We are a young company that automates roll handling in paper and film plants, and two customers are waiting for our first vehicles. We need a driverless floor vehicle (AGV) that fetches one heavy roll from a stand, carries it through the hall and sets it down on another.

1. Load: one roll of up to 2,000 kg, 600 to 1,200 mm in diameter and 1.5 to 1.8 m long, lying along the vehicle. Its centre may be 80 mm off lengthwise. It must not be marked, or slide in a stop.
2. Stands: two level arms reach out from one side, 300 mm wide, 250 mm deep and 690 mm apart between centres. They hold the roll's underside 970 mm above the floor. Lifting or lowering takes 10 s at most.
3. Aisles: at most 2.1 m long and 1.7 m wide; it turns within a 2.6 m circle.
4. Travel: at least 0.6 m/s laden, on ramps of 2 in 100 and over hollows of 10 mm. It follows the magnetic tape and floor tags already laid.
5. Energy: 8 hours' work from a 51.2 V battery, at a total rated power of 3.7 kW. It charges itself at the existing chargers, whose brushes slide along its long side: power at 308 and 366 mm above the floor, two pilot brushes at 337 mm, 100 mm apart.
6. People walk in the halls. It stops before it touches them, to ISO 3691-4.
7. With a dead battery, one person standing beside it can lower the roll without tools.
8. At most 1,400 kg empty, for the customers' hoists.
9. Indoors, 5 to 40 °C, with paper dust.
10. Sixty a year. The first five must be at work within six months, and we expect to change details after that, so money spent early must not be lost with each change.
11. Build cost: aim for €40,000.

**Design reasoning**

**What the stand and the roll demand**

The arms come from one side and the roll lies along the vehicle. The vehicle must therefore slide in sideways, with the arms passing between its supports, then lift and slide out. That fixes the layout more than the 2 t does.

I plan for 1,240 kg empty. My first guess is 1,100 kg, but adding up the groups gives more. Laden that is 3,240 kg, or 31.8 kN. Rolling at an assumed 2% takes 0.64 kN and the ramp another 0.64 kN.

**Options weighed**

| Choice | Option | Result at the brief's limits |
|---|---|---|
| Wheels | Two fixed drive wheels, differential | Cannot move sideways into a stand |
| | Four roller (mecanum) wheels | The driven wheels carry the roll: 810 kg per wheel, 1,620 kg when the floor leaves it on two |
| | **Two steered drive wheels, four castors** | Moves any way; stock castors carry the roll |
| Lift | Scissor | At 10° closed it needs about 23/tan 10° = 130 kN |
| | Four screw jacks | Linking shafts would cross the drive units' bays or the battery's |
| | **Two hydraulic cylinders, four guide columns** | 23 kN at 59 bar, stock parts |
| Frame | Welded tube | Needs a jig, and a new one after a change |
| | **Slotted plates** | Locate each other; a change is a new cutting file |

The cost aim decides the first row. Both ways of moving sideways take four motors and four drivers, but here stock castors carry the roll, and a driven wheel bears only 5 kN at most.

**A cradle that passes the arms**

One welded cradle carries three V saddles. The gaps between them are 383 mm wide, which leaves about 40 mm on each side of an arm. Lowered, the saddles are 950 mm high and pass 20 mm under a waiting roll. The V falls 125 mm over 455 mm, or 15.4°. A 600 mm roll is first touched after 127 mm of lift, so the 150 mm stroke raises it 23 mm clear; a 1,200 mm roll clears by 34 mm.

The roll lies on 5 mm rubber on the end saddles only. Sideways, it would leave the V at tan 15.4° = 0.27 g. The drives' peak 4.4 kN gives 4.4/31.8 = 0.14 g.

Between the saddles the side plates are only 52 mm deep. Two 60 x 40 x 4 box rails therefore run through the saddle walls to the soffits. I estimate 114 MPa in them with the roll 100 mm off centre, against a yield of 235 MPa, still to be tested; fatigue at their welds has to be worked out.

**Lifting level**

Roll and cradle weigh 23 kN. Two 50 mm pistons have 3,927 mm², hence 59 bar. At 4.5 l/min they rise 19 mm/s. With the roll 80 mm off, one cylinder takes 11.5 + 19.6 x 80/510 = 14.6 kN, or 74 bar against a relief at 105.

The pump is small on purpose. With 5 l/min the 1.2 kW motor lifts 33 kN, and a roll that lies 80 mm off and lands on one flank needs 35 kN. With 4.5 l/min it lifts 33 x 5/4.5 = 36.7 kN, and 4.5 l/min at 105 bar load it no more than 5 l/min at 95.

The columns only guide. The worst case is a 1,200 mm roll landing on one flank:
- Its weight acts 159 mm off the middle: 3.1 kN·m.
- Its side thrust of 5.4 kN acts about 0.5 m above the guides: 2.8 kN·m.
- Each column takes a quarter, about 1.5 kN·m. Its two bronze bushes, 157 mm apart, then carry about 10 kN each.

The guides are too soft to keep the cylinders in step. Two distance sensors do that: the leading cylinder's valve shuts until the other catches up. A holding valve sits directly in each cylinder's foot, with a flow limiter, so a burst hose cannot let the roll fall. A red handle on the battery side opens both valves by cable.

**Grip that doesn't depend on the floor**

A rigidly mounted drive wheel would hang free over a hollow. Each drive unit therefore slides ±15 mm on four 30 mm pins, under four springs. The springs give 4 x 15.7 x 53 = 3.3 kN; with the unit's weight the wheel presses with about 4 kN and grips with 2.4 kN at a friction of 0.6. At full droop 1.9 kN is left.

| Axis | Needs | Has |
|---|---|---|
| Drive, both wheels | 1.27 kN on the ramp | 2 x 95 N·m / 0.1 m = 1.9 kN rated |
| Drive, swinging the castors round | about 2.6 kN, estimated | 4.4 kN peak; grip 3.8 kN at full droop |
| Steering, each | 5 kN x 0.6 x 70 mm/4 = 53 N·m | 150 N·m rated |
| Lift | 23 kN; about 29 kN with a roll on one flank, and 2 x (14.6 + 6/2) = 35 kN if it also lies 80 mm off | 36.7 kN |

The wheel motor gives 2.4 N·m x 47 x 0.85 = 95 N·m. The steering gearbox's 40 N·m passes through 110:20 teeth. The crossed roller ring sees an equivalent load of about 15 kN against 76.8 kN static.

The castors share 2,400 kg. An uneven floor can leave one carrying on each side. The worst case is sideways travel, where the 80 mm trail brings one side's wheels nearer the middle: 2,400 x 555/950 = 1,400 kg. They are rated at 1,600 kg. A sideways stop at 0.14 g adds 2,000 x 0.14 x 1,600/950 = 470 kg from a 1,200 mm roll, whose axis lies 1,600 mm up as it leaves a stand with the cradle raised. That is too much for one castor, so the stop must be gentler or the castors stronger before release.

**Pieces for sixty a year**

No piece needs a mould or die, so a change costs only the pieces already cut.

| Family | Material | Process |
|---|---|---|
| Frame members, shelves, webs | S355, 8 to 15 mm | Laser, half laps, welded |
| Body walls, deck, bumper shelves, cradle skins | S235, 4 to 5 mm | Laser, bent or rolled, welded |
| Column blocks, guide pads, pin seats | S355 | Bored or faced after welding |
| Columns, spring pins | C45, chromed | Turned, ground |
| Guide housings, spring sleeves | S355 | Turned |
| Ring gears, pinions | 42CrMo4 | Turned, hobbed |
| Lamp housings, button cups | 6061 aluminium | Milled, turned |
| Covers, battery door | DC01, 2 mm | Laser, some bent |

Welding moves a frame, so the faces that set columns and pins parallel are cut afterwards. Motors, reducers, bearings, castors, hydraulics, battery, scanners and controllers are bought.

**Power, leads and stopping**

Main fuse, main contactor and controllers stand on two panels in a welded cabinet, under gasketed lids. Leads leave it through membrane plates. The wheel's leads drop through the steering bearing near its axis, so turning twists them but hardly pulls. Each lift hose lies in one level U.

Two scanners at opposite corners watch a field 0.8 m long, about 0.5 m above the floor. If the controlled stop fails, the spring brakes give 2 x 3.2 x 47/0.1 = 3.0 kN and stop the laden vehicle in about 0.46 m down the ramp, reaction included.

**Building it and getting back in**

1. Weld, machine and coat frame and cradle.
2. Fit power unit, battery, drivers and cylinders.
3. Raise each drive unit on to its pins, then bolt on the castors.
4. Lower the cradle with its guides into the pedestals. Tighten the guides where they settle.
5. Fit the panels, lay cables and hoses, then fit covers and bumpers.

For service, deck plates and lids lift out from above, with the cradle down on its rests. The battery slides out through its door.

**Check against the brief**

| Need | Verdict |
|---|---|
| 2,000 kg, 80 mm off | **Missed** for the castors, which a hard sideways stop can overload, as worked out above. Lifting is met with the roll seated in the V: 74 bar against the relief's 105. Not shown for landing on one flank as well, which adds about 6 kN of guide friction: the heavier end then needs 14.6 + 6/2 = 17.6 kN, and half of 36.7 kN is 18.3 kN. That 4% rests on an estimated friction of 6/80 = 0.075 in the eight bushes; at 0.1 the end needs 18.6 kN. The pump motor needs more in hand or the guides less friction, and this case is to be tested |
| Roll unmarked, no sliding | To be tested on the rubber |
| Stand geometry | Met: 20 mm under the roll, at least 23 mm lift-off, 40 mm beside each arm and 720 - 688 = 32 mm under it with the cradle up |
| Entering the stand | **Missed** until the handover bay has its own guarding, which has to be worked out with the customers. Entry is sideways, and with bumpers at the ends only, scanner fields could be cut back only for lengthwise travel. Safety edges therefore run along both long sides too, and the fields are cut back sideways at 0.08 m/s, from which the vehicle stops within 18 of an edge's 36 mm. On the charging side the edge stands out no further than the end bumpers' legs, which pass the chargers in any case. The battery door carries a length of its own, whose lead unplugs |
| Lift within 10 s | Lifting is met by calculation with the roll centred: 8.3 s at 18 mm/s, a little under the pump's 19. Off centre, the lighter end takes 3 l/min and the heavier 1.5, then the lighter waits half as long while the heavier takes 3. That averages 4 l/min, hence 8.3 x 4.5/4 = 9.4 s, too near the limit to call met until the valves' switching time and the pump's losses are worked in; to be tested. Lowering is met by calculation: 0.59 l at the regulator's 4.7 l/min takes 7.5 s, about 8.4 s off centre |
| Size | Met, 2,040 x 1,502 mm over the bumpers, within 2,100 x 1,700 |
| Turning circle | Met, 2.45 m over the end bumpers, within 2.6 m |
| Speed, ramp, hollows | Met: 0.67 m/s against 0.6, 1.9 kN against 1.27 kN, ±15 mm against 10 |
| Tape and tags | Sensors fitted at both ends and the middle; to be tested |
| 8 hours | 7.7 kWh allows 0.96 kW on average; steady laden travel takes about 0.8 kW. To be tested |
| 3.7 kW | Not shown: motors total 3.5 kW, which leaves 0.2 kW, but the controls' converter is rated 0.3 kW. Their share is to be added up, kept under 0.2 kW and measured |
| Chargers | Contact heights and spacing met; docking to be tested |
| Stopping, ISO 3691-4 | **Missed** for a person lying on the floor: the scanners look over them. They must look out less than 200 mm above the floor, with their room beside the castors to be worked out. The end bumpers stand on shelves 80 mm deep: straight on the walls, a 1.8 m roll lying 80 mm off would overhang them by 40 mm, and so they reach 40 mm past it. The model below has neither the low scanners nor the dust-tight cases that this table asks for; both hold up its release, and so do the handover bay's guarding and the castors' load in a sideways stop. For people standing, 0.46 m within 0.8 m by calculation; to be tested |
| Lowering without power | The handle needs no tools; speed, and the cradle's tilt with the roll off centre, to be tested |
| 1,400 kg | Met on the estimate of 1,240 kg; to be weighed |
| Temperature and dust | **Missed** for dust; to be tested. The cabinet is sealed, but the servo drivers and the pump's motor and starter stand outside it and the battery door is vented. Paper dust can burn, so drivers, motor and starter need dust-tight cases, and their cooling has to be worked out. In a hall at 40 °C the cabinet's 70 W bring it to about 52 °C, which its units' ratings must be checked against |
| First five in six months | To be proved; nothing waits for tooling |
| €40,000 | Not costed; it has to be, from quotes, before the first five are ordered. Stock castors and cylinders, lightly loaded drive wheels and laser-cut plate serve it |

design.py (build123d, millimetres) builds the pieces and their assembly, and ends with product, the parts list, where each made piece names the folder of its shop programs. Its other words: bodies: what moves as one, the first standing still; joins: how the copies of a body hold; joints: a tree, each at 0 in the pose drawn; stops: copies that meet at the end of a range; couples: gears, screws, belts and cables; rolls: how it runs on the floor; springs: their two ends; cables: drawn only; order: each copy with the way it comes from, and how far; show: about six seconds of the product at work; along: threaded on before the wire is fixed; carries: the load of its use; yearly: how many are made in a year; spec: the ratings, loads, sizes and flows of such a product; drives: what moves each axis; tools: tool points with their payload. Part 1 of 5:

FILE: design.py
"""Roll-carrying automated guided vehicle, 2 t: a welded chassis on two steered drive wheels and four castors, under a lifting cradle with three V saddles."""

import functools
import math
import re

from build123d import *


# ---- Body
BODY_L, BODY_W, CORNER_R = 1800, 1420, 70
SKIRT_Z, DECK_Z = 55, 480
WALL_T, TOP_T = 4, 5
IN_X, IN_Y, UNDER_Z = BODY_L / 2 - WALL_T, BODY_W / 2 - WALL_T, DECK_Z - TOP_T
WELL, WELL_Y = (1040, 860, 30), 170  # opening under the cradle
RECESS_X, RECESS_Y, RECESS_Z, KERB_R = 775, 585, 460, 6  # scanner recess at two opposite corners
PEEP_Z, PEEP_H, PEEP_FROM, PEEP_ARC = 438, 12, 48, 22  # slot in the corner under each scanner
EYE_X, EYE_Y, EYE_D = 857, 530, 16
EYE_PAD, EYE_PAD_T, EYE_PLUG_L = 58, 20, 16
CLEAR = {3: 3.4, 4: 4.5, 5: 5.5, 6: 6.6, 8: 9, 10: 11, 12: 13.5, 16: 17.5}  # clearance holes

# ---- Frame
FRAME_T, PAD_T, FLOOR_T, FRAME_Z = 8, 15, 8, 65
FACING = 1  # stock on a pad that is faced after welding
SIDE_Y, INNER_X, OUTER_X = 267, 300, 820  # inner faces of the members
BAY_X = INNER_X + FRAME_T
LAP_Z, LAP_PLAY = 270, 0.6
OUTER_UPPER_Y = 560
WINDOW_R = 18
SIDE_WINDOWS = [(0, 200, 440, 190), (660, 330, 120, 70), (670, 435, 180, 40), (560, 160, 340, 110), (860, 385, 50, 120), (860, 205, 50, 120)]
INNER_WINDOWS, BATTERY_WINDOWS = [(150, 250, 130, 200)], [(400, 370, 180, 130), (625, 370, 110, 130)]
OUTER_WINDOWS = [(0, 300, 430, 230), (400, 360, 200, 150), (490, 155, 300, 100)]
SHELF_Z, SHELF_Y = 250, 670
SHELF_TOP = SHELF_Z + PAD_T
SHELF_WINDOWS = [(410, 400, 140, 170), (420, 600, 150, 70)]
WEB_WINDOW, GUIDE_WEB_WINDOW, CABINET_WEB_WINDOW = (775, 350, 50, 90), (450, 370, 200, 120), (595, 330, 40, 60)
SPRING_SHELF_Z, SPRING_WINDOW, TIE_PITCH = 380, (432, 350), (472, 300)
BAY_MID, BAY_L = (BAY_X + OUTER_X) / 2, OUTER_X - BAY_X

# ---- Cabinet: welded in tight under the deck on the charging side, with the side member for its back and the top plate for its roof
CABINET_X, CABINET_Y, CABINET_BACK, CABINET_Z = 528, 597, SIDE_Y + FRAME_T, 310  # inner faces
CABINET_T, CABINET_PLAY = 3, 0.5
LID_X, LID_Y = 344, -(CABINET_Y + CABINET_BACK) / 2  # one lid under each deck plate
LID_OPENING, LID, LID_T, LID_PITCH, LID_TAB = (324, 276, 12), (368, 320, 10), 3, (348, 300), (80, 40, 10)
GASKET_T, GASKET_SHUT = 3, 2
ENTRY, ENTRY_T, ENTRY_WINDOW, ENTRY_PITCH = (147, 58, 6), 10, (112, 36, 3), (130, 32)  # a cable entry plate fits the cut-out of a 24-pole industrial connector
WAY_D, WAY_PITCH, WAYS = 13, 18, (6, 2)
BACK_ENTRIES, END_ENTRY_Z, CHARGER_ENTRY_Z = [(-85, 375), (85, 375)], 430, 350

# ---- Lift
STROKE = 150
COLUMN_X, COLUMN_Y, COLUMN_D = 665, 600, 45
COLUMN_Z, SPIGOT_D, SPIGOT_L = 215, 40, 44
COLUMN_HOLE, SOFFIT_HOLE = 70, 60  # through the castor shelf; through the soffit, wide enough for the boring bar
SPANNER_HOLE, SPANNER_PITCH = 6, 28  # in a column's foot
PEDESTAL_L, PEDESTAL_W, PEDESTAL_R, PEDESTAL_TOP = 170, 140, 12, 565
PEDESTAL_WALL, PEDESTAL_Z, PEDESTAL_PLAY = 6, 425, 0.2  # its opening in the top plate is dressed to fit the tube
WEB_Y = COLUMN_Y - PEDESTAL_W / 2
FLANGE_W, FLANGE_T, FLANGE_R, FLANGE_PITCH = 125, 15, 8, 96
GUIDE_D, GUIDE_BORE, GUIDE_SEAT, COLLAR_D, COLLAR_T = 66, 48, 53, 88, 6
PINCH = 0.2  # the flange stands so far off the pad, so that its screws clamp the collar
FLANGE_RECESS = (COLLAR_D + 0.2, COLLAR_T - PINCH)
FLOAT = 1  # a guide finds its place in a hole so much wider before its screws are tightened
GUIDE_Z = COLUMN_Z + STROKE
GUIDE_L = PEDESTAL_TOP + COLLAR_T - GUIDE_Z
GUIDE_BUSH_L, WIPER_D, WIPER_H = 40, 55, 7
HEAD_SEAT, FOOT_SEAT = GUIDE_BUSH_L + 1, GUIDE_BUSH_L + WIPER_H + 1  # the lower seat takes a wiper too, which lies clear of the stop disc
WIPER_PRESS = 0.1  # the interference of that wiper's steel case
OILWAY_W, OILWAY_DEEP, OILWAY_RING = 3, 0.8, 47.5  # grease grooves in a bush
GREASE_Z, GREASE_HOLE, NIPPLE_D, NIPPLE_L = 450, 25, 6, 5.5  # with a deck cover off, a grease gun reaches a guide's nipple through web and pedestal
DISC_D, DISC_T, DISC_SCREW_IN = 60, 12, 18  # ends the stroke under each guide
SLIP, RUN, LEAD = 0.04, 0.12, 1  # play of a spigot, play of a column or spring pin, lead-in chamfer
GUIDE_PRESS, GUIDE_CLOSES, WIPER_LIP = 0.09, 0.07, 0.6  # the bush's interference, how far its bore closes when pressed in, the lip's grip
RAM_X, RAM_Z, RAM_CLOSED, RAM_SPARE = 255, 100, 365, 5  # cylinder 50/30 x 160
RAM_BORE, RAM_ROD, RAM_TUBE, RAM_EYE, RAM_EYE_W, RAM_NECK, RAM_PORT = 50, 30, 60, 50, 30, 29, 16.7
RAM_BASE, RAM_PISTON, RAM_GLAND = 22, 40, 73
RAM_FRONT = RAM_CLOSED - RAM_NECK - 12
RAM_PORTS = (RAM_NECK + RAM_BASE + 4, RAM_FRONT - RAM_GLAND)
RAM_TOP = RAM_Z + RAM_CLOSED + RAM_SPARE
BASE_KEEL_Y, KEEL_Y = RAM_EYE_W / 2 + 0.3, RAM_EYE_W / 2 + 1  # the lower eye is located, the upper one floats
KEEL_Z, BASE_KEEL_TOP, KEEL_NOTCH, KEEL_GAP = 430, 128, 80, 3
PIN_D, PIN_L, PIN_HEAD, PIN_HEAD_T, PIN_PITCH, PIN_PLAY = 25, 64, 54, 5, 40, 0.25
VALVE, VALVE_COIL_AT, VALVE_RELEASE, VALVE_STUD, PORT_DEEP, PORT_PITCH = (44, 40, 60), 35, 60, 10, 12, 1.337  # on a cylinder's foot, G 3/8

# ---- Cradle
CRADLE_X, CRADLE_Y, CRADLE_Z, FLOOR_Z, SADDLE_Z = 825, 665, 486, 538, 950
SADDLE_X, STEM_X, MIDDLE_X = 535, 575, 152
SOFFIT_Z, SOFFIT_X, BROW_Z = 742, 705, 793
BEVEL = 70  # the corner of each end saddle that stands over a scanner
VEE_HALF, VEE_DEPTH, VEE_R = 455, 125, 8
VEE_ANGLE = math.degrees(math.atan2(VEE_DEPTH, VEE_HALF))
PLATE_T, SKIN_T, COVER_T = 5, 4, 2
SPAN_Y, RAIL_TOP, EAVES_Z = CRADLE_Y - PLATE_T, FLOOR_Z - SKIN_T, SADDLE_Z - PLATE_T
SADDLE_MID, SADDLE_W = (SADDLE_X + CRADLE_X) / 2, CRADLE_X - SADDLE_X
VEE_LINE = [(CRADLE_Y, SADDLE_Z), (VEE_HALF, SADDLE_Z), (0, SADDLE_Z - VEE_DEPTH), (-VEE_HALF, SADDLE_Z), (-CRADLE_Y, SADDLE_Z)]
SOFFIT_LINE = [(STEM_X, CRADLE_Z), (STEM_X, SOFFIT_Z), (SOFFIT_X, SOFFIT_Z), (CRADLE_X - SKIN_T, BROW_Z)]
SOFFIT_SLOPE = (BROW_Z - SOFFIT_Z) / (CRADLE_X - SKIN_T - SOFFIT_X)
BEVEL_SET = BEVEL + SKIN_T * math.sqrt(0.5)
RAIL_W, RAIL_H, RAIL_WALL, RAIL_R = 60, 40, 4, 6
RAIL_X, RAIL_Y = STEM_X - SKIN_T, SPAN_Y - RAIL_W / 2  # a rail runs through each saddle's wall to its soffit, and is welded to both
BLOCK_L, BLOCK_W, BLOCK_H, BLOCK_Z = 160, 80, 50, 862  # takes a column's spigot
BLOCK_SEAT_D, BLOCK_SEAT, DRILL_RELIEF = 48, 4, 20  # seat for the column's shoulder; room in the rib for the cross drill's point
CROSS_Z = BLOCK_Z + BLOCK_H / 2
RIB_Y, COLUMN_RIB_Y = 150, COLUMN_Y - BLOCK_W / 2
HATCH_X, HATCH_Z, HATCH, HATCH_PITCH, HATCH_WINDOW = 658, 888, (160, 92, 4), (138, 69), (110, 56, 8)
BLANK_Z, BLANK, BLANK_GAP = 866, (188, 108, 2), 2
STRAP, STRAP_PITCH = (230, 50, 4), 120
LINER, LINER_T, LINER_AT, LINER_PITCH, LINER_HOLE = (250, 400, 8), 5, 245, (190, 180), 12
REST, REST_X, REST_Y, REST_T = (44, 60, 4), (SADDLE_X + STEM_X) / 2, 535, CRADLE_Z - DECK_Z  # the lowered cradle stands on four of these, over the guide webs
DECK_SCREWS = [(x, y) for x in (190, 345, 500) for y in (-RAIL_Y, RAIL_Y)]
DECK_GAP = 4  # a deck plate lifts out past the heads of the middle panel's screws
FINGER_D, FINGER_Y = 25, 570
PANEL_SCREWS = [(side * y, z) for side in (-1, 1) for y, z in ((628, 928), (470, 928), (228, 865), (628, 560), (228, 560))]
MIDDLE_WINDOWS = [(130, 675, 170, 190), (430, 710, 330, 260)]
LOAD_EYE_Y, LOAD_EYE_Z, LOAD_EYE, LOAD_EYE_PITCH = 50, 805, (32, 44, 21), 24  # load sensor under the middle V

# ---- Deck fittings
COVER_X, COVER_W, COVER_TOP = 698, 215, 545
COVER_FOOT_Z = DECK_Z + COVER_T
COVER_LINE = [(528, COVER_FOOT_Z), (505, COVER_FOOT_Z), (505, COVER_TOP), (200, COVER_TOP), (110, COVER_FOOT_Z), (86, COVER_FOOT_Z)]
COVER_SCREWS = [(x, y) for x in (-75, 75) for y in (96, 518)]
COVER_OPENING = (320, 175, 340)  # its middle, width and length
SCANNER_X, SCANNER_Y, SCANNER_W, SCANNER_BASE, SCANNER_H, SCANNER_PITCH = 835, 668, 60, 28, 83, 40  # it looks along the side past the pedestals
SCANNER_HOLE, HOOD_FOOT = 22, 24
HOOD_BACK, HOOD_W, HOOD_TOP, HOOD_FRONT, HOOD_H, HOOD_T = 39, 70, 96, 50, 100, 4  # its back stands in the scanner's blind quarter
ANTENNA_X = 860

# ---- Wall fittings: places are (along the wall as seen from outside, height)
LAMP, LAMP_T, LAMP_PITCH, LAMP_Z = (270, 30), 12, 246, 390
SIDE_LAMPS, END_LAMPS = [(-672, LAMP_Z), (672, LAMP_Z)], [(-490, LAMP_Z), (490, LAMP_Z)]
LAMP_WINDOW, LENS, LENS_T, LAMP_LIP = (196, 14, 3.5), (202, 18, 3.5), 3, 2
LAMP_BOARD, LAMP_BOARD_PITCH, LAMP_LEDGE, LAMP_PLUG_HOLE, LAMP_SCREW_IN = (226, 22, 3), 215, 4.5, 20, 3.5
LAMP_POCKETS = [((LAMP_BOARD[0] + 2, LAMP_BOARD[1] + 2, LENS[2]), LAMP_LEDGE), (LENS, LAMP_T - LAMP_LIP), (LAMP_WINDOW, LAMP_T)]
BOARD_T, RIM_BEVEL = 1.6, 2
CUP_D, CUP_RIM, CUP_RIM_T, CUP_WALL, CUP_DEEP, CUP_FLOOR, CUP_PCD = 76, 96, 3.5, 3, 23, 2, 86
CHARGE_STOPS = [(-672, 293)]
DOOR_STOPS, REAR_STOPS = [(-672, 293), (672, 293)], [(400, 320)]
BUTTON_HOLE = 22.3
STOP_HIGH, STOP_DEEP = 32, 30  # a stop button over and behind its cup's floor; the stop discs pass 27 behind its contacts
CHARGE_Z, CHARGE_PLATE, CHARGE_PLATE_T, CHARGE_PITCH = 337, (280, 175, 3), 12, (256, 150)
WEDGE, WEDGE_T, WEDGE_RISE, WEDGE_ANGLE, WEDGE_PITCH, WEDGE_SINK = (248, 120), 26, 14, 30, (130, 100), 6
POWER_STRIP, SIGNAL_STRIP, STRIP_H, STRIP_SUNK = (196, 22, 4), (76, 16, 4), 16, 14
POWER_STRIPS, SIGNAL_STRIPS, POWER_PITCH, SIGNAL_PITCH = [(0, -29), (0, 29)], [(-50, 0), (50, 0)], 140, 52
STRIP_SCREWS = [(x + side * pitch / 2, y) for strips, pitch in ((POWER_STRIPS, POWER_PITCH), (SIGNAL_STRIPS, SIGNAL_PITCH)) for x, y in strips for side in (-1, 1)]
CHARGE_WINDOW, STRIP_SCREW_IN, STRIP_PLAY, WEDGE_SINK_D = (190, 96, 10), 9.5, 0.4, 10
TERMINALS, STRIP_Z = POWER_STRIPS + SIGNAL_STRIPS, CHARGE_PLATE_T + WEDGE_T - STRIP_SUNK
SLEEVE_D, SLEEVE_HOLE, SLEEVE_PROUD, CLINCH_HOLE = 12, 12.5, 5, 8.7
SLEEVE_L = STRIP_Z + SLEEVE_PROUD
REFLECTOR, REFLECTOR_T, REFLECTORS, REFLECTOR_SCREWS = (72, 42, 8), 8, [(-91, 151), (91, 151)], [(-28, -14), (28, 14)]
LINK_AT, LINK, LINK_PITCH = (423, 287), (36, 148, 4), 172
BUMPER_Z, BUMPER_H, BUMPER_PROUD, BUMPER_END = 75, 34, 40, 715
BUMPER_RAIL_T, BUMPER_RAIL_H, BUMPER_SCREWS, BUMPER_LEG_SCREW, BUMPER_LEAD = 4, 22, range(-600, 601, 200), 765, -100
BUMPER_OUT, BUMPER_SHELF_L = 80, 1240  # an end bumper stands so far off the wall, and reaches 40 past a roll that lies 80 off
CHARGING_EDGE, BATTERY_EDGE, DOOR_EDGE = (1410, 600), (360, 525), (620, 268)  # safety edges of the long sides: length, and where the lead comes through
DOOR_OPENING, DOOR, DOOR_Z = (590, 310, 6), (670, 342, 10), 229  # battery door
DOOR_SCREWS = [(x, y) for x in (-322, 322) for y in (-140, 0, 159)] + [(-110, 159), (110, 159)]
ISOLATOR_AT, ISOLATOR_D, ISOLATOR_PITCH = (420, 345), 52, 56
RELEASE_AT, RELEASE_BAR, RELEASE_PROUD, RELEASE_PITCH = (-420, 375), (14, 70), 36, 10  # handle that lowers the cradle without power
SCREEN_AT, SCREEN, SCREEN_BODY, SCREEN_PITCH = (0, 330), (220, 164, 6), (190, 136, 2), (206, 150)  # 7 inch
KEY_AT, START_AT, SOUNDER_AT = (-180, 365), (-180, 295), (180, 365)

# ---- Drive units
DRIVE_X, WHEEL_D, WHEEL_W, SPRING_TRAVEL, STEER_RANGE = 550, 200, 70, 15, 100
AXLE_Z = WHEEL_D / 2
RIM_D, HUB_RECESS, HUB_WEB, HUB_PCD, HUB_SCREWS = 178, 164, 28, 148, 8
DRUM_D, CARRIER_D, CARRIER_SPIGOT, CARRIER_STUB, CARRIER_PCD, CARRIER_SCREWS, WHEEL_RATIO = 130, 150, 110, 90, 130, 6, 47
CHEEK_Y, CHEEK_T, CHEEK_W, FORK_Z, FORK_R = 42, 20, 160, 206, 125
MOTOR_Y = CHEEK_Y + CHEEK_T
MOTOR_W, MOTOR_PILOT, MOTOR_PCD, MOTOR_SHAFT, MOTOR_L, BRAKE_L, ENCODER_L = 80, 70, 90, 19, 95, 38, 27  # 80 mm servo flange
SUN_CLAMP_Y, SUN_CLAMP_Z = 13.5, 36  # the screw across the slit of the reducer's input hub
GUSSET = (32, 56)
CABLE_SLOT, CABLE_SLOT_R, GROOVE_FROM, WINDOW_FROM, GROOVE_TO, GROOVE_FLOOR = 36, 12, -24, 46, 84, 3  # the wheel's leads cross the tyre in a groove, and drop through beside it
MOTOR_LEAD_D, ENCODER_LEAD_D, WHEEL_LEAD_X, WHEEL_CLIP_Y = 9, 6, 8, 106
LUG_R, LUG_W, POST_R, POST_D, POST_ANGLE, POST_SCREW_IN = 169, 24, 157, 25, 112, 15
FORK_BOSS, FORK_HOLD = 160, 110  # the plate is faced outside this circle, while two screws so far apart hold it down
DOWEL_D, DOWEL_L, DOWEL_IN, DOWEL_DEEP = 8, 16, 10, 11.5
MODULE, RING_TEETH, PINION_TEETH, BACKLASH = 2.5, 110, 20, 0.1
MESH = MODULE * (RING_TEETH + PINION_TEETH) / 2
RING_Z, RING_H, RING_FACE, RING_FLOOR, RING_BORE, RING_FOOT = FORK_Z + PAD_T, 32, 22, 8, 165, 250
SLEW_D, SLEW_OD, SLEW_B, SLEW_PITCH, SLEW_PCI, SLEW_PCO, SLEW_N, SLEW_SINK = 90, 210, 25, 147.5, 112, 187, 12, 8.6
SLEW_Z, SLEW_CLOCK = RING_Z + RING_FLOOR, 15
SEAT_D, SEAT_T, SEAT_SPIGOT, SEAT_BORE = 134, 4, 8, 72
HANGER_Z = SLEW_Z + SLEW_B + SEAT_T
HANGER_TOP = HANGER_Z + PAD_T
SPRING_PITCH, HANGER_R, HANGER_WAIST = (330, 430), 42, (160, 130, 40)
HANGER = (SPRING_PITCH[0] + 2 * HANGER_R, SPRING_PITCH[1] + 2 * HANGER_R, HANGER_R)
JACKS, JACK_HOLE = [(100, -205), (100, 205)], 16  # for towing, two M12 screws under the deck covers draw a unit up off the floor
PINION_ANGLE, SENDER_ANGLE = 135, 225
PINION_Z, PINION_FACE, PINION_L, PINION_HUB, PINION_SINK, PINION_SINK_D = 230, 24, 39, 30, 7, 20
PINION_CAP, PIN_CAP = (19, 4), (46, 8)  # end plates: diameter and thickness
STEER_SHAFT, STEER_PILOT, STEER_FLANGE, STEER_PCD, STEER_W, STEER_BOX_L, STEER_MOTOR_L, STEER_RATIO = 14, 50, 62, 70, 60, 80, 112, 64  # 60 mm gearbox flange
KEY_W, KEY_TO = 5, 9.3  # DIN 6885 keyway
SENDER_Z, SENDER_FACE, SENDER_L, SENDER_SHAFT, SENDER_HOLE, SENDER_FLANGE, SENDER_PITCH = 240, 14, 28, 10, 58, 63.5, 52.4  # 2.5 inch square flange
SENDER_SET_Z = 21
SPRING_PIN_D, SPRING_PIN_SEAT, PIN_SCREW_IN, SEAT_SCREW_IN = 30, 3, 22, 28
SLIDER_D, SLIDER_BORE, SLIDER_Z, SLIDER_FLANGE, SLIDER_FLANGE_T, SLIDER_PCD = 46, 32, 120, 72, 8, 60  # a spring sleeve: its bushes lie 200 apart, the lower one a little above axle height
SLIDER_L, SLIDER_BELOW = SPRING_SHELF_Z - SPRING_TRAVEL - SLIDER_Z, HANGER_Z - SLIDER_Z
SLIDER_BUSH, SLIDER_WIPER = (34, 30), (38, 7)  # outside diameter and length
SPRING_PIN_Z = SLIDER_Z - SPRING_TRAVEL
SPRING_PIN_L = SPRING_SHELF_Z + SPRING_PIN_SEAT - SPRING_PIN_Z
SPRING_WIRE, SPRING_D, SPRING_COILS, SPRING_FITTED, SPRING_FREE = 7, 65, 8, SPRING_SHELF_Z - HANGER_TOP, 160

# ---- Castors
CASTOR_X, CASTOR_Y, CASTOR_TRAIL, CASTOR_W, CASTOR_TWIN, CASTOR_LEG = 580, 475, 80, 50, 66, 14
CASTOR_PLATE, CASTOR_PLATE_T, CASTOR_PITCH = (140, 175, 12), 12, (105, 140)

# ---- Hydraulics and electrics
BATTERY_Y, BATTERY, BATTERY_FOOT, BATTERY_EARS = 470, (520, 380, 270), 570, (586, 30)
BATTERY_PLUGS, BATTERY_PLUG_DEEP, BATTERY_PLUG_TOP = {"power": (-170, 56, 80), "charge": (170, 48, 70), "data": (60, 24, 30)}, 30, 240  # on its front: x, width, height
RUNNER, RUNNER_T, RUNNER_X, RUNNER_Y, RUNNER_PITCH, RUNNER_SUNK = (60, 420, 4), 8, 230, 490, 180, 1
BATTERY_Z = FRAME_Z + RUNNER_T
KEEPER_W, KEEPER_H, KEEPER_SCREW_IN = 35, 20, 17
KEEPER_X, KEEPER_Z = INNER_X - KEEPER_W / 2, BATTERY_Z + BATTERY_EARS[1] / 2
PUMP_Y, PUMP_PITCH = 150, (80, 170)
GAUGE_X, GAUGE_Y, GAUGE = 220, 235, (50, 24, 50)  # distance sensors that look up at the cradle's floor
DRIVER_X, DRIVER_Y, DRIVER, DRIVER_PITCH = 700, 335, (120, 50, 255), 144
CHOPPER_AT, CHOPPER = (-225, -120), (130, 80, 70)  # its heat goes into the floor plate
PANEL, PANEL_T, PANEL_GAP, PANEL_PITCH = (318, 270, 10), 4, 6, (298, 250)  # each lies wholly under its lid's opening
PANEL_TOP = CABINET_Z + PANEL_GAP + PANEL_T
FOOT_T, FOOT_L = 3, 12  # the screw lugs of a bought unit
POWER_UNITS = {  # on the electrical panel: x, y, length, width, height
    "Main fuse": (88, 93, 100, 36, 40),
    "Main contactor": (-24, 93, 66, 60, 72),
    "Precharge unit": (-111, 93, 50, 50, 45),
    "Charge contactor": (105, 20, 66, 60, 72),
    "Power distributor": (-20, 20, 112, 50, 45),
    "Converter": (-78, -70, 125, 56, 110),
}
CONTROL_UNITS = {  # on the control panel
    "Navigation controller": (0, -100, 180, 55, 110),
    "Safety controller": (-58, 80, 135, 100, 110),
    "Wireless client": (90, 80, 64, 70, 30),
    "Ethernet switch": (95, -20, 80, 70, 30),
    "Terminal strip": (-60, -20, 160, 70, 60),
}
UNITS = {**POWER_UNITS, **CONTROL_UNITS}
TERMINAL_PITCH, TERMINAL_INSET = 12, 8
JUNCTION, JUNCTION_Y, SOCKET_PITCH, SOCKET_X, SOCKET_DEEP, TRUNK_X = (140, 96, 35), 435, (26, 30), 13, 6, -54  # one under each deck cover gathers the leads of its corner
IO_PLUGS = {"supply": (-46, 35), "lamps": (-20, 35), "inputs": (32, 35), "pump coil": (-50, -35), "reversing": (-34, -35), "safe feeds": (-18, -35), "holding 1": (18, -35), "holding 2": (34, -35), "precharge": (50, -35)}
IO_SCREWS = [(x, y) for x in (-65, 0, 65) for y in (-40, 40)]
IO_AT, IO_BOARD, IO_GAP = (72, -70), (140, 90, 3), 10
TAPE_SENSOR, TAPE_Z, TAPE_PITCH, TAPE_PLATE, TAPE_PLATE_Z, TAPE_FIX_Z = (170, 26, 25), 43, 140, (180, 76, 5), 68, 90
READER, READER_PITCH = (80, 80, 22), 60
TOP_SWITCH_Z, LOW_SWITCH_X, SWITCH_HOLE, SWITCH_L, SWITCH_GAP = 354, 400, 12.5, 60, 2  # inductive; the gap is set by their nuts
LEAD_HOLE = 14
GLAND_D, GLAND_PITCH, GLAND_H = 16, 1.5, 23
LOAD_EYE_X = MIDDLE_X - COVER_T - PLATE_T
LOAD_LEAD_X = LOAD_EYE_X - LOAD_EYE[2] / 2
GLANDS = {  # in each side member, where a moving lead leaves the frame: along it, and height
    "wheel motor": (DRIVE_X - WHEEL_LEAD_X, 320), "wheel encoder": (DRIVE_X + WHEEL_LEAD_X, 348), "steering encoder": (DRIVE_X - 45, 288),
    "steering motor": (-DRIVE_X, 420), "steering motor's encoder": (-DRIVE_X, 450), "load sensor": (-LOAD_LEAD_X, 440),
}
CLIP_D, CLIP_Z = 5, 450  # holds a load sensor's lead on the cradle
CLIP_W, CLIP_T, CLIP_TAB = 10, 1.2, 8  # a P-clip's screw stands so far from the lead

# ---- Fasteners: head diameter, head height, key
CAP = {3: (5.5, 3, 2.5), 4: (7, 4, 3), 5: (8.5, 5, 4), 6: (10, 6, 5), 8: (13, 8, 6), 10: (16, 10, 8), 12: (18, 12, 10), 16: (24, 16, 14)}
BUTTON = {3: (5.7, 1.65, 2), 4: (7.6, 2.2, 2.5), 5: (9.5, 2.75, 3), 6: (10.5, 3.3, 4)}
SUNK = {3: (6.72, 1.86, 2), 4: (8.96, 2.48, 2.5), 5: (11.2, 3.1, 3)}
PITCH = {3: 0.5, 4: 0.7, 5: 0.8, 6: 1, 8: 1.25, 10: 1.5, 12: 1.75, 16: 2}
WASHER_T = 1.6  # M6

UP = (Align.CENTER, Align.CENTER, Align.MIN)
DOWN = (Align.CENTER, Align.CENTER, Align.MAX)


# ======== Shapes that several pieces share


def grid(across, up, x=0, y=0):
    return [(x + i * across / 2, y + j * up / 2) for i in (-1, 1) for j in (-1, 1)]


def pair(pitch, x=0, y=0):
    return [(x - pitch / 2, y), (x + pitch / 2, y)]


def polar(radius, angle):
    return radius * math.cos(math.radians(angle)), radius * math.sin(math.radians(angle))


def circle_of(diameter, count, start=0):
    return [polar(diameter / 2, start + 360 * k / count) for k in range(count)]


def about(places, pattern):
    return [(x + u, y + v) for x, y in places for u, v in pattern]


def both_sides(windows):
    return sorted({(side * x, *rest) for x, *rest in windows for side in (-1, 1)})


def nearest(sketch, point):
    return sketch.vertices().sort_by_distance((*point, 0))[0]


def beside(points, gap):
    """The line that runs at a gap to the left of a line through points."""
    ways = [(Vector(b) - Vector(a)).normalized() for a, b in zip(points, points[1:])]
    lefts = [Vector(-w.Y, w.X) for w in ways]
    mitres = [lefts[0], *((a + b) / (1 + a.dot(b)) for a, b in zip(lefts, lefts[1:])), lefts[-1]]
    return [(x + gap * m.X, y + gap * m.Y) for (x, y), m in zip(points, mitres)]


def folded(points, thickness, radius):
    """Section of a bent sheet: one face runs through the points, and the metal lies to its left."""
    back = beside(points, thickness)
    with BuildSketch() as section:
        Polygon(*points, *back[::-1], align=None)
        for a, b, c, d in zip(points, points[1:], points[2:], back[1:]):
            turns_left = (Vector(b) - Vector(a)).cross(Vector(c) - Vector(b)).Z > 0
            inside, outside = (d, b) if turns_left else (b, d)
            fillet(nearest(section, outside), radius + thickness)
            fillet(nearest(section, inside), radius)
    return section.sketch


def under_vee(start, end, bottom):
    """An upright plate that carries a saddle top."""
    _, right, root, left, _ = beside(VEE_LINE, PLATE_T)
    with BuildSketch() as outline:
        Polygon((end, bottom), (end, EAVES_Z), right, root, left, (start, EAVES_Z), (start, bottom), align=None)
        fillet([nearest(outline, right), nearest(outline, left)], VEE_R)
        fillet(nearest(outline, root), VEE_R + PLATE_T)
    return outline.sketch


def windows(rows):
    with BuildSketch() as cut:
        for x, y, length, height in rows:
            with Locations((x, y)):
                RectangleRounded(length, height, WINDOW_R)
    return cut.sketch


def holes(*groups):
    """Round holes: a diameter and its places for each group."""
    with BuildSketch() as cut:
        for diameter, places in groups:
            with Locations(*places):
                Circle(diameter / 2)
    return cut.sketch


def lathe_section(*points):
    """Half section of a turned piece, as radius and height."""
    with BuildSketch(Plane.XZ) as section:
        Polygon(*points, align=None)
    return section.sketch


def wrap(inner, outer, reach):
    """Plan of a band round one end of the body, between two distances from the wall's face."""
    with BuildSketch() as plan:
        with Locations((0, -BODY_L / 2)):
            RectangleRounded(BODY_W + 2 * outer, BODY_L + 2 * outer, CORNER_R + outer)
            RectangleRounded(BODY_W + 2 * inner, BODY_L + 2 * inner, CORNER_R + inner, mode=Mode.SUBTRACT)
        with Locations((0, -reach)):
            Rectangle(2 * BODY_W, BODY_L, align=(Align.CENTER, Align.MIN), mode=Mode.INTERSECT)
    return plan.sketch


def involute_gear(teeth):
    """Spur gear of 20 degrees pressure angle, with a tooth on the x axis."""
    pitch = MODULE * teeth / 2
    base, root, tip = pitch * math.cos(math.radians(20)), pitch - 1.25 * MODULE, pitch + MODULE
    unwound = lambda r: math.tan(math.acos(min(base / r, 1))) - math.acos(min(base / r, 1))
    half = lambda r: math.degrees((math.pi * MODULE / 2 - BACKLASH) / (2 * pitch) + unwound(pitch) - unwound(r))
    foot = max(base, root)
    flank = (foot, (foot + tip) / 2, tip)
    step = 360 / teeth
    tooth = [Edge.make_three_point_arc(*(polar(r, side * half(r)) for r in flank)) for side in (-1, 1)]
    tooth += [Edge.make_line(polar(root, side * half(foot)), polar(foot, side * half(foot))) for side in (-1, 1) if foot > root]
    tooth += [Edge.make_three_point_arc(polar(tip, -half(tip)), polar(tip, 0), polar(tip, half(tip))), Edge.make_line(polar(root, half(foot)), polar(root, step - half(foot)))]
    return Face(Wire([edge.rotate(Axis.Z, k * step) for k in range(teeth) for edge in tooth]))


def drill_point(diameter):
    return diameter / 2 / math.tan(math.radians(70))


def tap_depths(size, engaged):
    """How deep a blind hole is tapped and drilled for a screw that reaches in so far."""
    return engaged + 2 * PITCH[size], engaged + 4 * PITCH[size]


def blind_thread(size, engaged):
    """Half section of a blind tapped hole whose mouth lies on z = 0."""
    tapped, drilled = tap_depths(size, engaged)
    core = round(size - PITCH[size], 1)
    return lathe_section((0, 0), (0, -drilled - drill_point(core)), (core / 2, -drilled), (core / 2, -tapped), (size / 2, -tapped), (size / 2, 0))


def reamed_hole(diameter, depth):
    core, drilled = diameter - 0.2, depth + 0.5
    with BuildPart() as hole:
        revolve(lathe_section((0, 0), (0, -drilled - drill_point(core)), (core / 2, -drilled), (core / 2, -depth), (diameter / 2, -depth), (diameter / 2, 0)), Axis.Z)
    return hole.part


def drilled_hole(diameter, depth):
    with BuildPart() as hole:
        revolve(lathe_section((0, 0), (0, -depth - drill_point(diameter)), (diameter / 2, -depth), (diameter / 2, 0)), Axis.Z)
    return hole.part


def clip_screw(lead):
    return lead / 2 + CLIP_TAB


def tapped_hole(size, engaged):
    with BuildPart() as hole:
        revolve(blind_thread(size, engaged), Axis.Z)
    return hole.part


def entry_cuts(places):
    """What cable entry plates need in a wall."""
    with BuildSketch() as cut:
        with Locations(*places):
            RectangleRounded(*ENTRY_WINDOW)
            with GridLocations(*ENTRY_PITCH, 2, 2):
                Circle(4 / 2)
    return cut.sketch


# ======== Frame


def make_side_member():
    with BuildPart() as member:
        with BuildSketch():
            with Locations((0, FRAME_Z)):
                Rectangle(2 * IN_X, UNDER_Z - FRAME_Z, align=(Align.CENTER, Align.MIN))
            with Locations(*pair(2 * INNER_X + FRAME_T, y=LAP_Z), *pair(2 * OUTER_X + FRAME_T, y=LAP_Z)):
                Rectangle(FRAME_T + LAP_PLAY, UNDER_Z, align=(Align.CENTER, Align.MIN), mode=Mode.SUBTRACT)  # half laps
        extrude(amount=FRAME_T)
        extrude(windows(both_sides(SIDE_WINDOWS)), FRAME_T, mode=Mode.SUBTRACT)
        extrude(holes((GLAND_D, GLANDS.values())), FRAME_T, mode=Mode.SUBTRACT)
        extrude(entry_cuts(BACK_ENTRIES), FRAME_T, mode=Mode.SUBTRACT)  # on the battery side they stay open, for the battery's leads
    return member.part


def make_inner_cross_member():
    with BuildPart() as member:
        with BuildSketch():
            with Locations((0, FRAME_Z)):
                Rectangle(2 * IN_Y, UNDER_Z - FRAME_Z, align=(Align.CENTER, Align.MIN))
            with Locations(*pair(2 * SIDE_Y + FRAME_T, y=LAP_Z)):
                Rectangle(FRAME_T + LAP_PLAY, LAP_Z, align=(Align.CENTER, Align.MAX), mode=Mode.SUBTRACT)
            with Locations((0, KEEL_Z - KEEL_GAP)):  # clears the lowered cradle's keels
                RectangleRounded(KEEL_NOTCH, KEEL_NOTCH, 5, align=(Align.CENTER, Align.MIN), mode=Mode.SUBTRACT)
            with Locations((-CABINET_BACK, CABINET_Z - CABINET_T)):  # the cabinet's tray lies here
                Rectangle(CABINET_Y + CABINET_T + CABINET_PLAY - CABINET_BACK, UNDER_Z, align=(Align.MAX, Align.MIN), mode=Mode.SUBTRACT)
        extrude(amount=FRAME_T)
        extrude(windows(both_sides(INNER_WINDOWS) + BATTERY_WINDOWS), FRAME_T, mode=Mode.SUBTRACT)
    return member.part


def make_outer_cross_member():
    with BuildPart() as member:
        with BuildSketch():
            with Locations((0, FRAME_Z)):
                Rectangle(2 * IN_Y, SHELF_TOP - FRAME_Z, align=(Align.CENTER, Align.MIN))
                Rectangle(2 * OUTER_UPPER_Y, UNDER_Z - FRAME_Z, align=(Align.CENTER, Align.MIN))
            with Locations(*pair(2 * SIDE_Y + FRAME_T, y=LAP_Z)):
                Rectangle(FRAME_T + LAP_PLAY, LAP_Z, align=(Align.CENTER, Align.MAX), mode=Mode.SUBTRACT)
        extrude(amount=FRAME_T)
        extrude(windows(both_sides(OUTER_WINDOWS)), FRAME_T, mode=Mode.SUBTRACT)
        extrude(holes((CLEAR[5], pair(TAPE_PITCH, y=TAPE_FIX_Z))), FRAME_T, mode=Mode.SUBTRACT)
    return member.part


RUNNERS, RUNNER_SCREWS = pair(2 * RUNNER_X, y=RUNNER_Y), [(0, k * RUNNER_PITCH) for k in (-1, 0, 1)]
PUMP_SCREWS = grid(*PUMP_PITCH, y=PUMP_Y)
CHOPPER_SCREWS = about([CHOPPER_AT], circle_of(CHOPPER[0] + FOOT_L, 2, 90))
GAUGES = [(GAUGE_X, -GAUGE_Y), (-GAUGE_X, -GAUGE_Y)]
GAUGE_SCREWS = about(GAUGES, pair(GAUGE[0] + FOOT_L))


def make_floor_plate():
    with BuildPart() as floor:
        Box(2 * BAY_X, 2 * IN_Y, FLOOR_T, align=UP)
        tapped = holes((8, PUMP_SCREWS), (5, about(RUNNERS, RUNNER_SCREWS) + CHOPPER_SCREWS), (4, GAUGE_SCREWS + pair(READER_PITCH)))
        extrude(tapped, FLOOR_T, mode=Mode.SUBTRACT)
        Hole(LEAD_HOLE / 2)
    return floor.part


def make_battery_runner():  # the battery slides on two of these with a pull of 150 N
    with BuildPart() as runner:
        with BuildSketch():
            RectangleRounded(*RUNNER)
        extrude(amount=RUNNER_T)
        with Locations((0, 0, RUNNER_T)), Locations(*RUNNER_SCREWS):
            CounterSinkHole(CLEAR[5] / 2, SUNK[5][0] / 2 + RUNNER_SUNK, counter_sink_angle=90)
    return runner.part


def make_battery_keeper():  # guides the battery, keeps it from tipping as it is drawn on to a trolley, and takes its screw at the door
    with BuildPart() as keeper:
        Box(KEEPER_W, KEEPER_H, BATTERY[1], align=DOWN)
        add(tapped_hole(8, KEEPER_SCREW_IN), mode=Mode.SUBTRACT)
    return keeper.part


def pin_holes(height):
    """For the cylinders' pins and the screws that keep them; each keel serves on either side."""
    pins = pair(2 * RAM_X, y=height)
    return holes((PIN_D, pins), (6, about(pins, pair(PIN_PITCH))))


def make_base_keel():
    with BuildPart() as keel:
        with BuildSketch():
            with Locations((0, FRAME_Z)):
                Rectangle(2 * INNER_X, BASE_KEEL_TOP - FRAME_Z, align=(Align.CENTER, Align.MIN))
        extrude(amount=PAD_T)
        extrude(pin_holes(RAM_Z), PAD_T, mode=Mode.SUBTRACT)
    return keel.part


def make_castor_shelf():
    with BuildPart() as shelf:
        with Locations((BAY_X, SIDE_Y + FRAME_T)):
            Box(BAY_L, SHELF_Y - SIDE_Y - FRAME_T, PAD_T, align=Align.MIN)
        extrude(windows(SHELF_WINDOWS), PAD_T, mode=Mode.SUBTRACT)
        tapped = [(12, grid(*CASTOR_PITCH, CASTOR_X, CASTOR_Y)), (6, pair(DRIVER_PITCH, DRIVER_X, DRIVER_Y)), (4, pair(JUNCTION[0] + FOOT_L, COVER_X, JUNCTION_Y))]
        extrude(holes((COLUMN_HOLE, [(COLUMN_X, COLUMN_Y)]), *tapped), PAD_T, mode=Mode.SUBTRACT)
    return shelf.part


SHELF_MID = BAY_MID - DRIVE_X
TIE_HOLES = grid(*TIE_PITCH, SHELF_MID)  # for cable ties


def make_spring_shelf():  # one frame in each wheel bay; the four pins stand square on the floors of its seats
    with BuildPart() as shelf:
        with Locations((SHELF_MID, 0)):
            Box(BAY_L, 2 * SIDE_Y, PAD_T, align=UP)
        extrude(windows([(SHELF_MID, 0, *SPRING_WINDOW)]), PAD_T, mode=Mode.SUBTRACT)
        extrude(holes((SPRING_PIN_D, grid(*SPRING_PITCH))), SPRING_PIN_SEAT, mode=Mode.SUBTRACT)
        chamfer([edge for edge in shelf.edges().group_by(Axis.Z)[0] if edge.is_closed], 0.5)
        extrude(holes((CLEAR[16], grid(*SPRING_PITCH)), (JACK_HOLE, JACKS), (CLEAR[6], TIE_HOLES)), PAD_T, mode=Mode.SUBTRACT)
    return shelf.part


def pedestal_web(window):
    with BuildPart() as web:
        with Locations((BAY_X, SHELF_TOP)):
            Box(BAY_L, UNDER_Z - SHELF_TOP, FRAME_T, align=Align.MIN)
        extrude(windows([WEB_WINDOW, window]), FRAME_T, mode=Mode.SUBTRACT)
        extrude(holes((SWITCH_HOLE, [(COLUMN_X, TOP_SWITCH_Z)]), (GREASE_HOLE, [(COLUMN_X, GREASE_Z)])), FRAME_T, mode=Mode.SUBTRACT)
    return web.part


def make_guide_web():
    return pedestal_web(GUIDE_WEB_WINDOW)


def make_cabinet_web():  # on the charging side, where it carries the cabinet's tray too
    with BuildPart() as web:
        add(pedestal_web(CABINET_WEB_WINDOW))
        with Locations((CABINET_X + CABINET_T + CABINET_PLAY, CABINET_Z - CABINET_T)):
            Box(BAY_L, UNDER_Z, FRAME_T, align=(Align.MAX, Align.MIN, Align.MIN), mode=Mode.SUBTRACT)
    return web.part


def make_rest_pad():
    with BuildPart() as pad:
        with BuildSketch():
            RectangleRounded(*REST)
        extrude(amount=REST_T)
    return pad.part


def make_lifting_pad():
    with BuildPart() as pad:
        Box(EYE_PAD, EYE_PAD, EYE_PAD_T, align=UP)
        Hole(EYE_D / 2)
    return pad.part


# ======== Cabinet


LIDS = pair(2 * LID_X, y=LID_Y)
LID_SCREWS = grid(*LID_PITCH) + pair(LID_PITCH[0]) + circle_of(LID_PITCH[1], 2, 90)
PANEL_FEET = grid(*PANEL_PITCH)
TRAY_LINE = [(-CABINET_BACK, CABINET_Z), (-CABINET_Y, CABINET_Z), (-CABINET_Y, UNDER_Z)]


def make_cabinet_tray():
    with BuildPart() as tray:
        extrude(Plane.YZ * folded(TRAY_LINE, CABINET_T, CABINET_T), CABINET_X + CABINET_T, both=True)
        extrude(Plane.XZ.offset(CABINET_Y) * entry_cuts([(0, CHARGER_ENTRY_Z)]), CABINET_T, mode=Mode.SUBTRACT)
        with Locations(*((x, y, CABINET_Z) for x, y in about(LIDS, PANEL_FEET))):
            Hole(5 / 2, CABINET_T)
    return tray.part


def make_cabinet_end():
    with BuildPart() as end:
        with BuildSketch() as outline:
            Polygon(*TRAY_LINE[::-1], (-CABINET_BACK, UNDER_Z), align=None)
            fillet(nearest(outline, TRAY_LINE[1]), CABINET_T)
        extrude(amount=CABINET_T, dir=(0, 0, 1))
        extrude(entry_cuts([(LID_Y, END_ENTRY_Z)]), CABINET_T, mode=Mode.SUBTRACT)
    return end.part


def make_cabinet_lid():
    width, reach, radius = LID_TAB
    with BuildPart() as lid:
        with BuildSketch():
            RectangleRounded(*LID)
            with Locations((0, LID[1] / 2)):
                RectangleRounded(width, 2 * reach, radius)  # stands out over the well, for the fingers
        extrude(amount=LID_T)
        extrude(holes((CLEAR[5], LID_SCREWS)), LID_T, mode=Mode.SUBTRACT)
    return lid.part


def make_lid_gasket():  # closed-cell foam; the lid's screws squeeze it by a third
    with BuildPart() as gasket:
        with BuildSketch():
            RectangleRounded(*LID)
            RectangleRounded(*LID_OPENING, mode=Mode.SUBTRACT)
        extrude(amount=GASKET_T)
        extrude(holes((CLEAR[5], LID_SCREWS)), GASKET_T, mode=Mode.SUBTRACT)
    return gasket.part


def unit_screws(units):
    return [place for x, y, length, _, _ in units.values() for place in pair(length + FOOT_L, x, y)]


def mounting_panel(units):
    with BuildPart() as panel:
        add(drilled_plate(PANEL, PANEL_T, CLEAR[5], PANEL_FEET))
        extrude(holes((4, unit_screws(units))), PANEL_T, mode=Mode.SUBTRACT)
    return panel.part


def make_electrical_panel():
    with BuildPart() as panel:
        add(mounting_panel(POWER_UNITS))
        extrude(holes((CLEAR[3], about([IO_AT], IO_SCREWS))), PANEL_T, mode=Mode.SUBTRACT)
    return panel.part


def make_control_panel():
    return mounting_panel(CONTROL_UNITS)


# ======== Body


def make_pedestal():
    with BuildPart() as pedestal:
        with BuildSketch():
            RectangleRounded(PEDESTAL_L, PEDESTAL_W, PEDESTAL_R)
            offset(amount=-PEDESTAL_WALL, mode=Mode.SUBTRACT)
        extrude(amount=PEDESTAL_TOP - PAD_T - PEDESTAL_Z)
        extrude(Plane.XZ * holes((GREASE_HOLE, [(0, GREASE_Z - PEDESTAL_Z)])), PEDESTAL_W, mode=Mode.SUBTRACT)  # under the deck
    return pedestal.part


def make_pedestal_pad():
    with BuildPart() as pad:
        with BuildSketch():
            RectangleRounded(PEDESTAL_L, PEDESTAL_W, PEDESTAL_R)
        extrude(amount=PAD_T)
        with Locations((0, 0, PAD_T)):
            CounterSinkHole((GUIDE_D + FLOAT) / 2, (GUIDE_D + FLOAT) / 2 + 0.5, counter_sink_angle=90)
        with GridLocations(FLANGE_PITCH, FLANGE_PITCH, 2, 2):
            Hole(10 / 2)
    return pad.part


def make_top_plate():
    with BuildPart() as plate:
        with BuildSketch():
            RectangleRounded(2 * IN_X, 2 * IN_Y, CORNER_R - WALL_T)
            with Locations((0, WELL_Y)):
                RectangleRounded(*WELL, mode=Mode.SUBTRACT)
            with Locations(*LIDS):
                RectangleRounded(*LID_OPENING, mode=Mode.SUBTRACT)
            with Locations((IN_X, IN_Y), (-IN_X, -IN_Y)):
                RectangleRounded(2 * (IN_X - RECESS_X), 2 * (IN_Y - RECESS_Y), KERB_R, mode=Mode.SUBTRACT)
            with GridLocations(2 * COLUMN_X, 2 * COLUMN_Y, 2, 2):
                RectangleRounded(PEDESTAL_L + PEDESTAL_PLAY, PEDESTAL_W + PEDESTAL_PLAY, PEDESTAL_R, mode=Mode.SUBTRACT)
            with GridLocations(2 * COVER_X, 2 * COVER_OPENING[0], 2, 2):
                RectangleRounded(*COVER_OPENING[1:], WINDOW_R, mode=Mode.SUBTRACT)
        extrude(amount=TOP_T)
        cover_screws = [(i * COVER_X + x, j * y) for i, j in grid(2, 2) for x, y in COVER_SCREWS]
        fittings = [(LOW_SWITCH_X, RAIL_Y), (-LOW_SWITCH_X, -RAIL_Y), (ANTENNA_X, 0)]
        extrude(holes((CLEAR[EYE_D], grid(2 * EYE_X, 2 * EYE_Y)), (5, cover_screws + about(LIDS, LID_SCREWS)), (SWITCH_HOLE, fittings)), TOP_T, mode=Mode.SUBTRACT)
    return plate.part


def make_scanner_shelf():
    with BuildPart() as shelf:
        with BuildSketch() as outline:
            with Locations((IN_X - SCANNER_X, IN_Y - SCANNER_Y)):
                Rectangle(IN_X - RECESS_X + WALL_T, IN_Y - RECESS_Y + WALL_T, align=Align.MAX)
            fillet(nearest(outline, (IN_X, IN_Y)), CORNER_R - WALL_T)
        extrude(amount=TOP_T)
        extrude(holes((CLEAR[4], circle_of(SCANNER_PITCH, 2, 90)), (SCANNER_HOLE, [(0, 0)])), TOP_T, mode=Mode.SUBTRACT)
    return shelf.part


def make_recess_kerb():
    with BuildPart() as kerb:
        extrude(folded([(IN_X - RECESS_X, 0), (0, 0), (0, IN_Y - RECESS_Y)], WALL_T, KERB_R), UNDER_Z - RECESS_Z, dir=(0, 0, 1))
    return kerb.part


def fitting_holes(lamps, stops):
    """What the lamps and the stop buttons' cups need in a wall."""
    groups = [(LAMP_PLUG_HOLE, lamps), (4, about(lamps, pair(LAMP_PITCH)))]
    return holes(*groups, *([(CUP_D + 1, stops), (3, about(stops, circle_of(CUP_PCD, 3, 90)))] if stops else []))

def side_wall(stops):
    with BuildPart() as wall:
        with BuildSketch():
            with Locations((0, SKIRT_Z)):
                Rectangle(BODY_L - 2 * CORNER_R, DECK_Z - SKIRT_Z, align=(Align.CENTER, Align.MIN))
            with Locations((-RECESS_X, RECESS_Z)):
                Rectangle(BODY_L, DECK_Z, align=(Align.MAX, Align.MIN), mode=Mode.SUBTRACT)
            with Locations(*pair(2 * BUMPER_LEG_SCREW, y=BUMPER_Z)):
                Circle(4 / 2, mode=Mode.SUBTRACT)
        extrude(amount=-WALL_T)
        extrude(fitting_holes(SIDE_LAMPS, stops), -WALL_T, mode=Mode.SUBTRACT)
    return wall.part


def make_charging_wall():
    with BuildPart() as wall:
        add(side_wall(CHARGE_STOPS))
        with BuildSketch():
            with Locations((0, CHARGE_Z)):
                RectangleRounded(*CHARGE_WINDOW)
            with Locations(LINK_AT):
                RectangleRounded(LINK[0] + 1, LINK[1] + 1, LINK[2])
        extrude(amount=-WALL_T, mode=Mode.SUBTRACT)
        studs = about([LINK_AT], circle_of(LINK_PITCH, 2, 90))
        extrude(holes((CLINCH_HOLE, grid(*CHARGE_PITCH, y=CHARGE_Z)), (3, about(REFLECTORS, REFLECTOR_SCREWS)), (5, studs), (10, [(CHARGING_EDGE[1], BUMPER_Z)])), -WALL_T, mode=Mode.SUBTRACT)
    return wall.part


def make_battery_wall():
    with BuildPart() as wall:
        add(side_wall(DOOR_STOPS))
        with BuildSketch():
            with Locations((0, FRAME_Z - 1)):
                RectangleRounded(*DOOR_OPENING, align=(Align.CENTER, Align.MIN))
        extrude(amount=-WALL_T, mode=Mode.SUBTRACT)
        isolator = [(ISOLATOR_D + 1, [ISOLATOR_AT]), (4, grid(ISOLATOR_PITCH, ISOLATOR_PITCH, *ISOLATOR_AT))]
        extrude(holes((4, about([(0, DOOR_Z)], DOOR_SCREWS)), (BUTTON_HOLE, [RELEASE_AT]), (10, pair(2 * BATTERY_EDGE[1], y=BUMPER_Z)), *isolator), -WALL_T, mode=Mode.SUBTRACT)
    return wall.part


LEVEL = Plane((0, 0, 0), x_dir=(1, 0, 0), z_dir=(0, -1, 0))  # a plan, for pieces that are drawn facing +z


def end_wall(stops):
    corner = Vector(BODY_W / 2 - CORNER_R, 0, -CORNER_R)
    with BuildPart() as wall:
        extrude(LEVEL.offset(-SKIRT_Z) * wrap(-WALL_T, 0, CORNER_R), SKIRT_Z - DECK_Z)
        with Locations((RECESS_Y, RECESS_Z, 1)):
            Box(BODY_W, DECK_Z, BODY_L, align=(Align.MIN, Align.MIN, Align.MAX), mode=Mode.SUBTRACT)
        with BuildSketch(Plane(corner, x_dir=(math.sin(math.radians(PEEP_FROM)), 0, math.cos(math.radians(PEEP_FROM))), z_dir=(-math.cos(math.radians(PEEP_FROM)), 0, math.sin(math.radians(PEEP_FROM))))):
            with Locations((CORNER_R, PEEP_Z)):
                Rectangle(4 * WALL_T, PEEP_H)
        revolve(axis=Axis(corner, (0, 1, 0)), revolution_arc=PEEP_ARC, mode=Mode.SUBTRACT)
        extrude(fitting_holes(END_LAMPS, stops), -WALL_T, mode=Mode.SUBTRACT)
        extrude(holes((10, [(BUMPER_LEAD, BUMPER_Z)])), -WALL_T, mode=Mode.SUBTRACT)
    return wall.part


def make_front_wall():
    with BuildPart() as wall:
        add(end_wall([]))
    return wall.part


def make_rear_wall():
    with BuildPart() as wall:
        add(end_wall(REAR_STOPS))
        with BuildSketch():
            with Locations(SCREEN_AT):
                RectangleRounded(SCREEN_BODY[0] + 2, SCREEN_BODY[1] + 2, SCREEN_BODY[2])
        extrude(amount=-WALL_T, mode=Mode.SUBTRACT)
        extrude(holes((4, grid(*SCREEN_PITCH, *SCREEN_AT)), (BUTTON_HOLE, [KEY_AT, START_AT, SOUNDER_AT])), -WALL_T, mode=Mode.SUBTRACT)
    return wall.part


def make_battery_door():
    with BuildPart() as door:
        with BuildSketch():
            RectangleRounded(*DOOR)
            with GridLocations(130, 14, 3, 4):
                SlotOverall(90, 5, mode=Mode.SUBTRACT)  # vents
        extrude(amount=COVER_T)
        extrude(holes((CLEAR[4], DOOR_SCREWS), (10, [(DOOR_EDGE[1], BUMPER_Z - DOOR_Z)])), COVER_T, mode=Mode.SUBTRACT)
    return door.part


def make_deck_cover():
    with BuildPart() as cover:
        extrude(Plane.YZ * folded(COVER_LINE, COVER_T, COVER_T), COVER_W / 2, both=True)
        with Locations(*COVER_SCREWS):
            Hole(CLEAR[5] / 2, COVER_TOP)
    return cover.part


def make_cover_cheek():
    _, heel, corner, ridge, toe, _ = beside(COVER_LINE, COVER_T)
    with BuildPart() as cheek:
        with BuildSketch() as outline:
            Polygon(heel, corner, ridge, toe, align=None)
            fillet([nearest(outline, corner), nearest(outline, ridge)], COVER_T)
            with Locations((toe[0] + 3, DECK_Z)):
                Rectangle(10, 20, align=(Align.MAX, Align.CENTER), mode=Mode.SUBTRACT)  # blunt toe
        extrude(amount=COVER_T, dir=(0, 0, 1))
    return cheek.part


SCANNER_SCREWS = circle_of(SCANNER_PITCH, 2, 45)
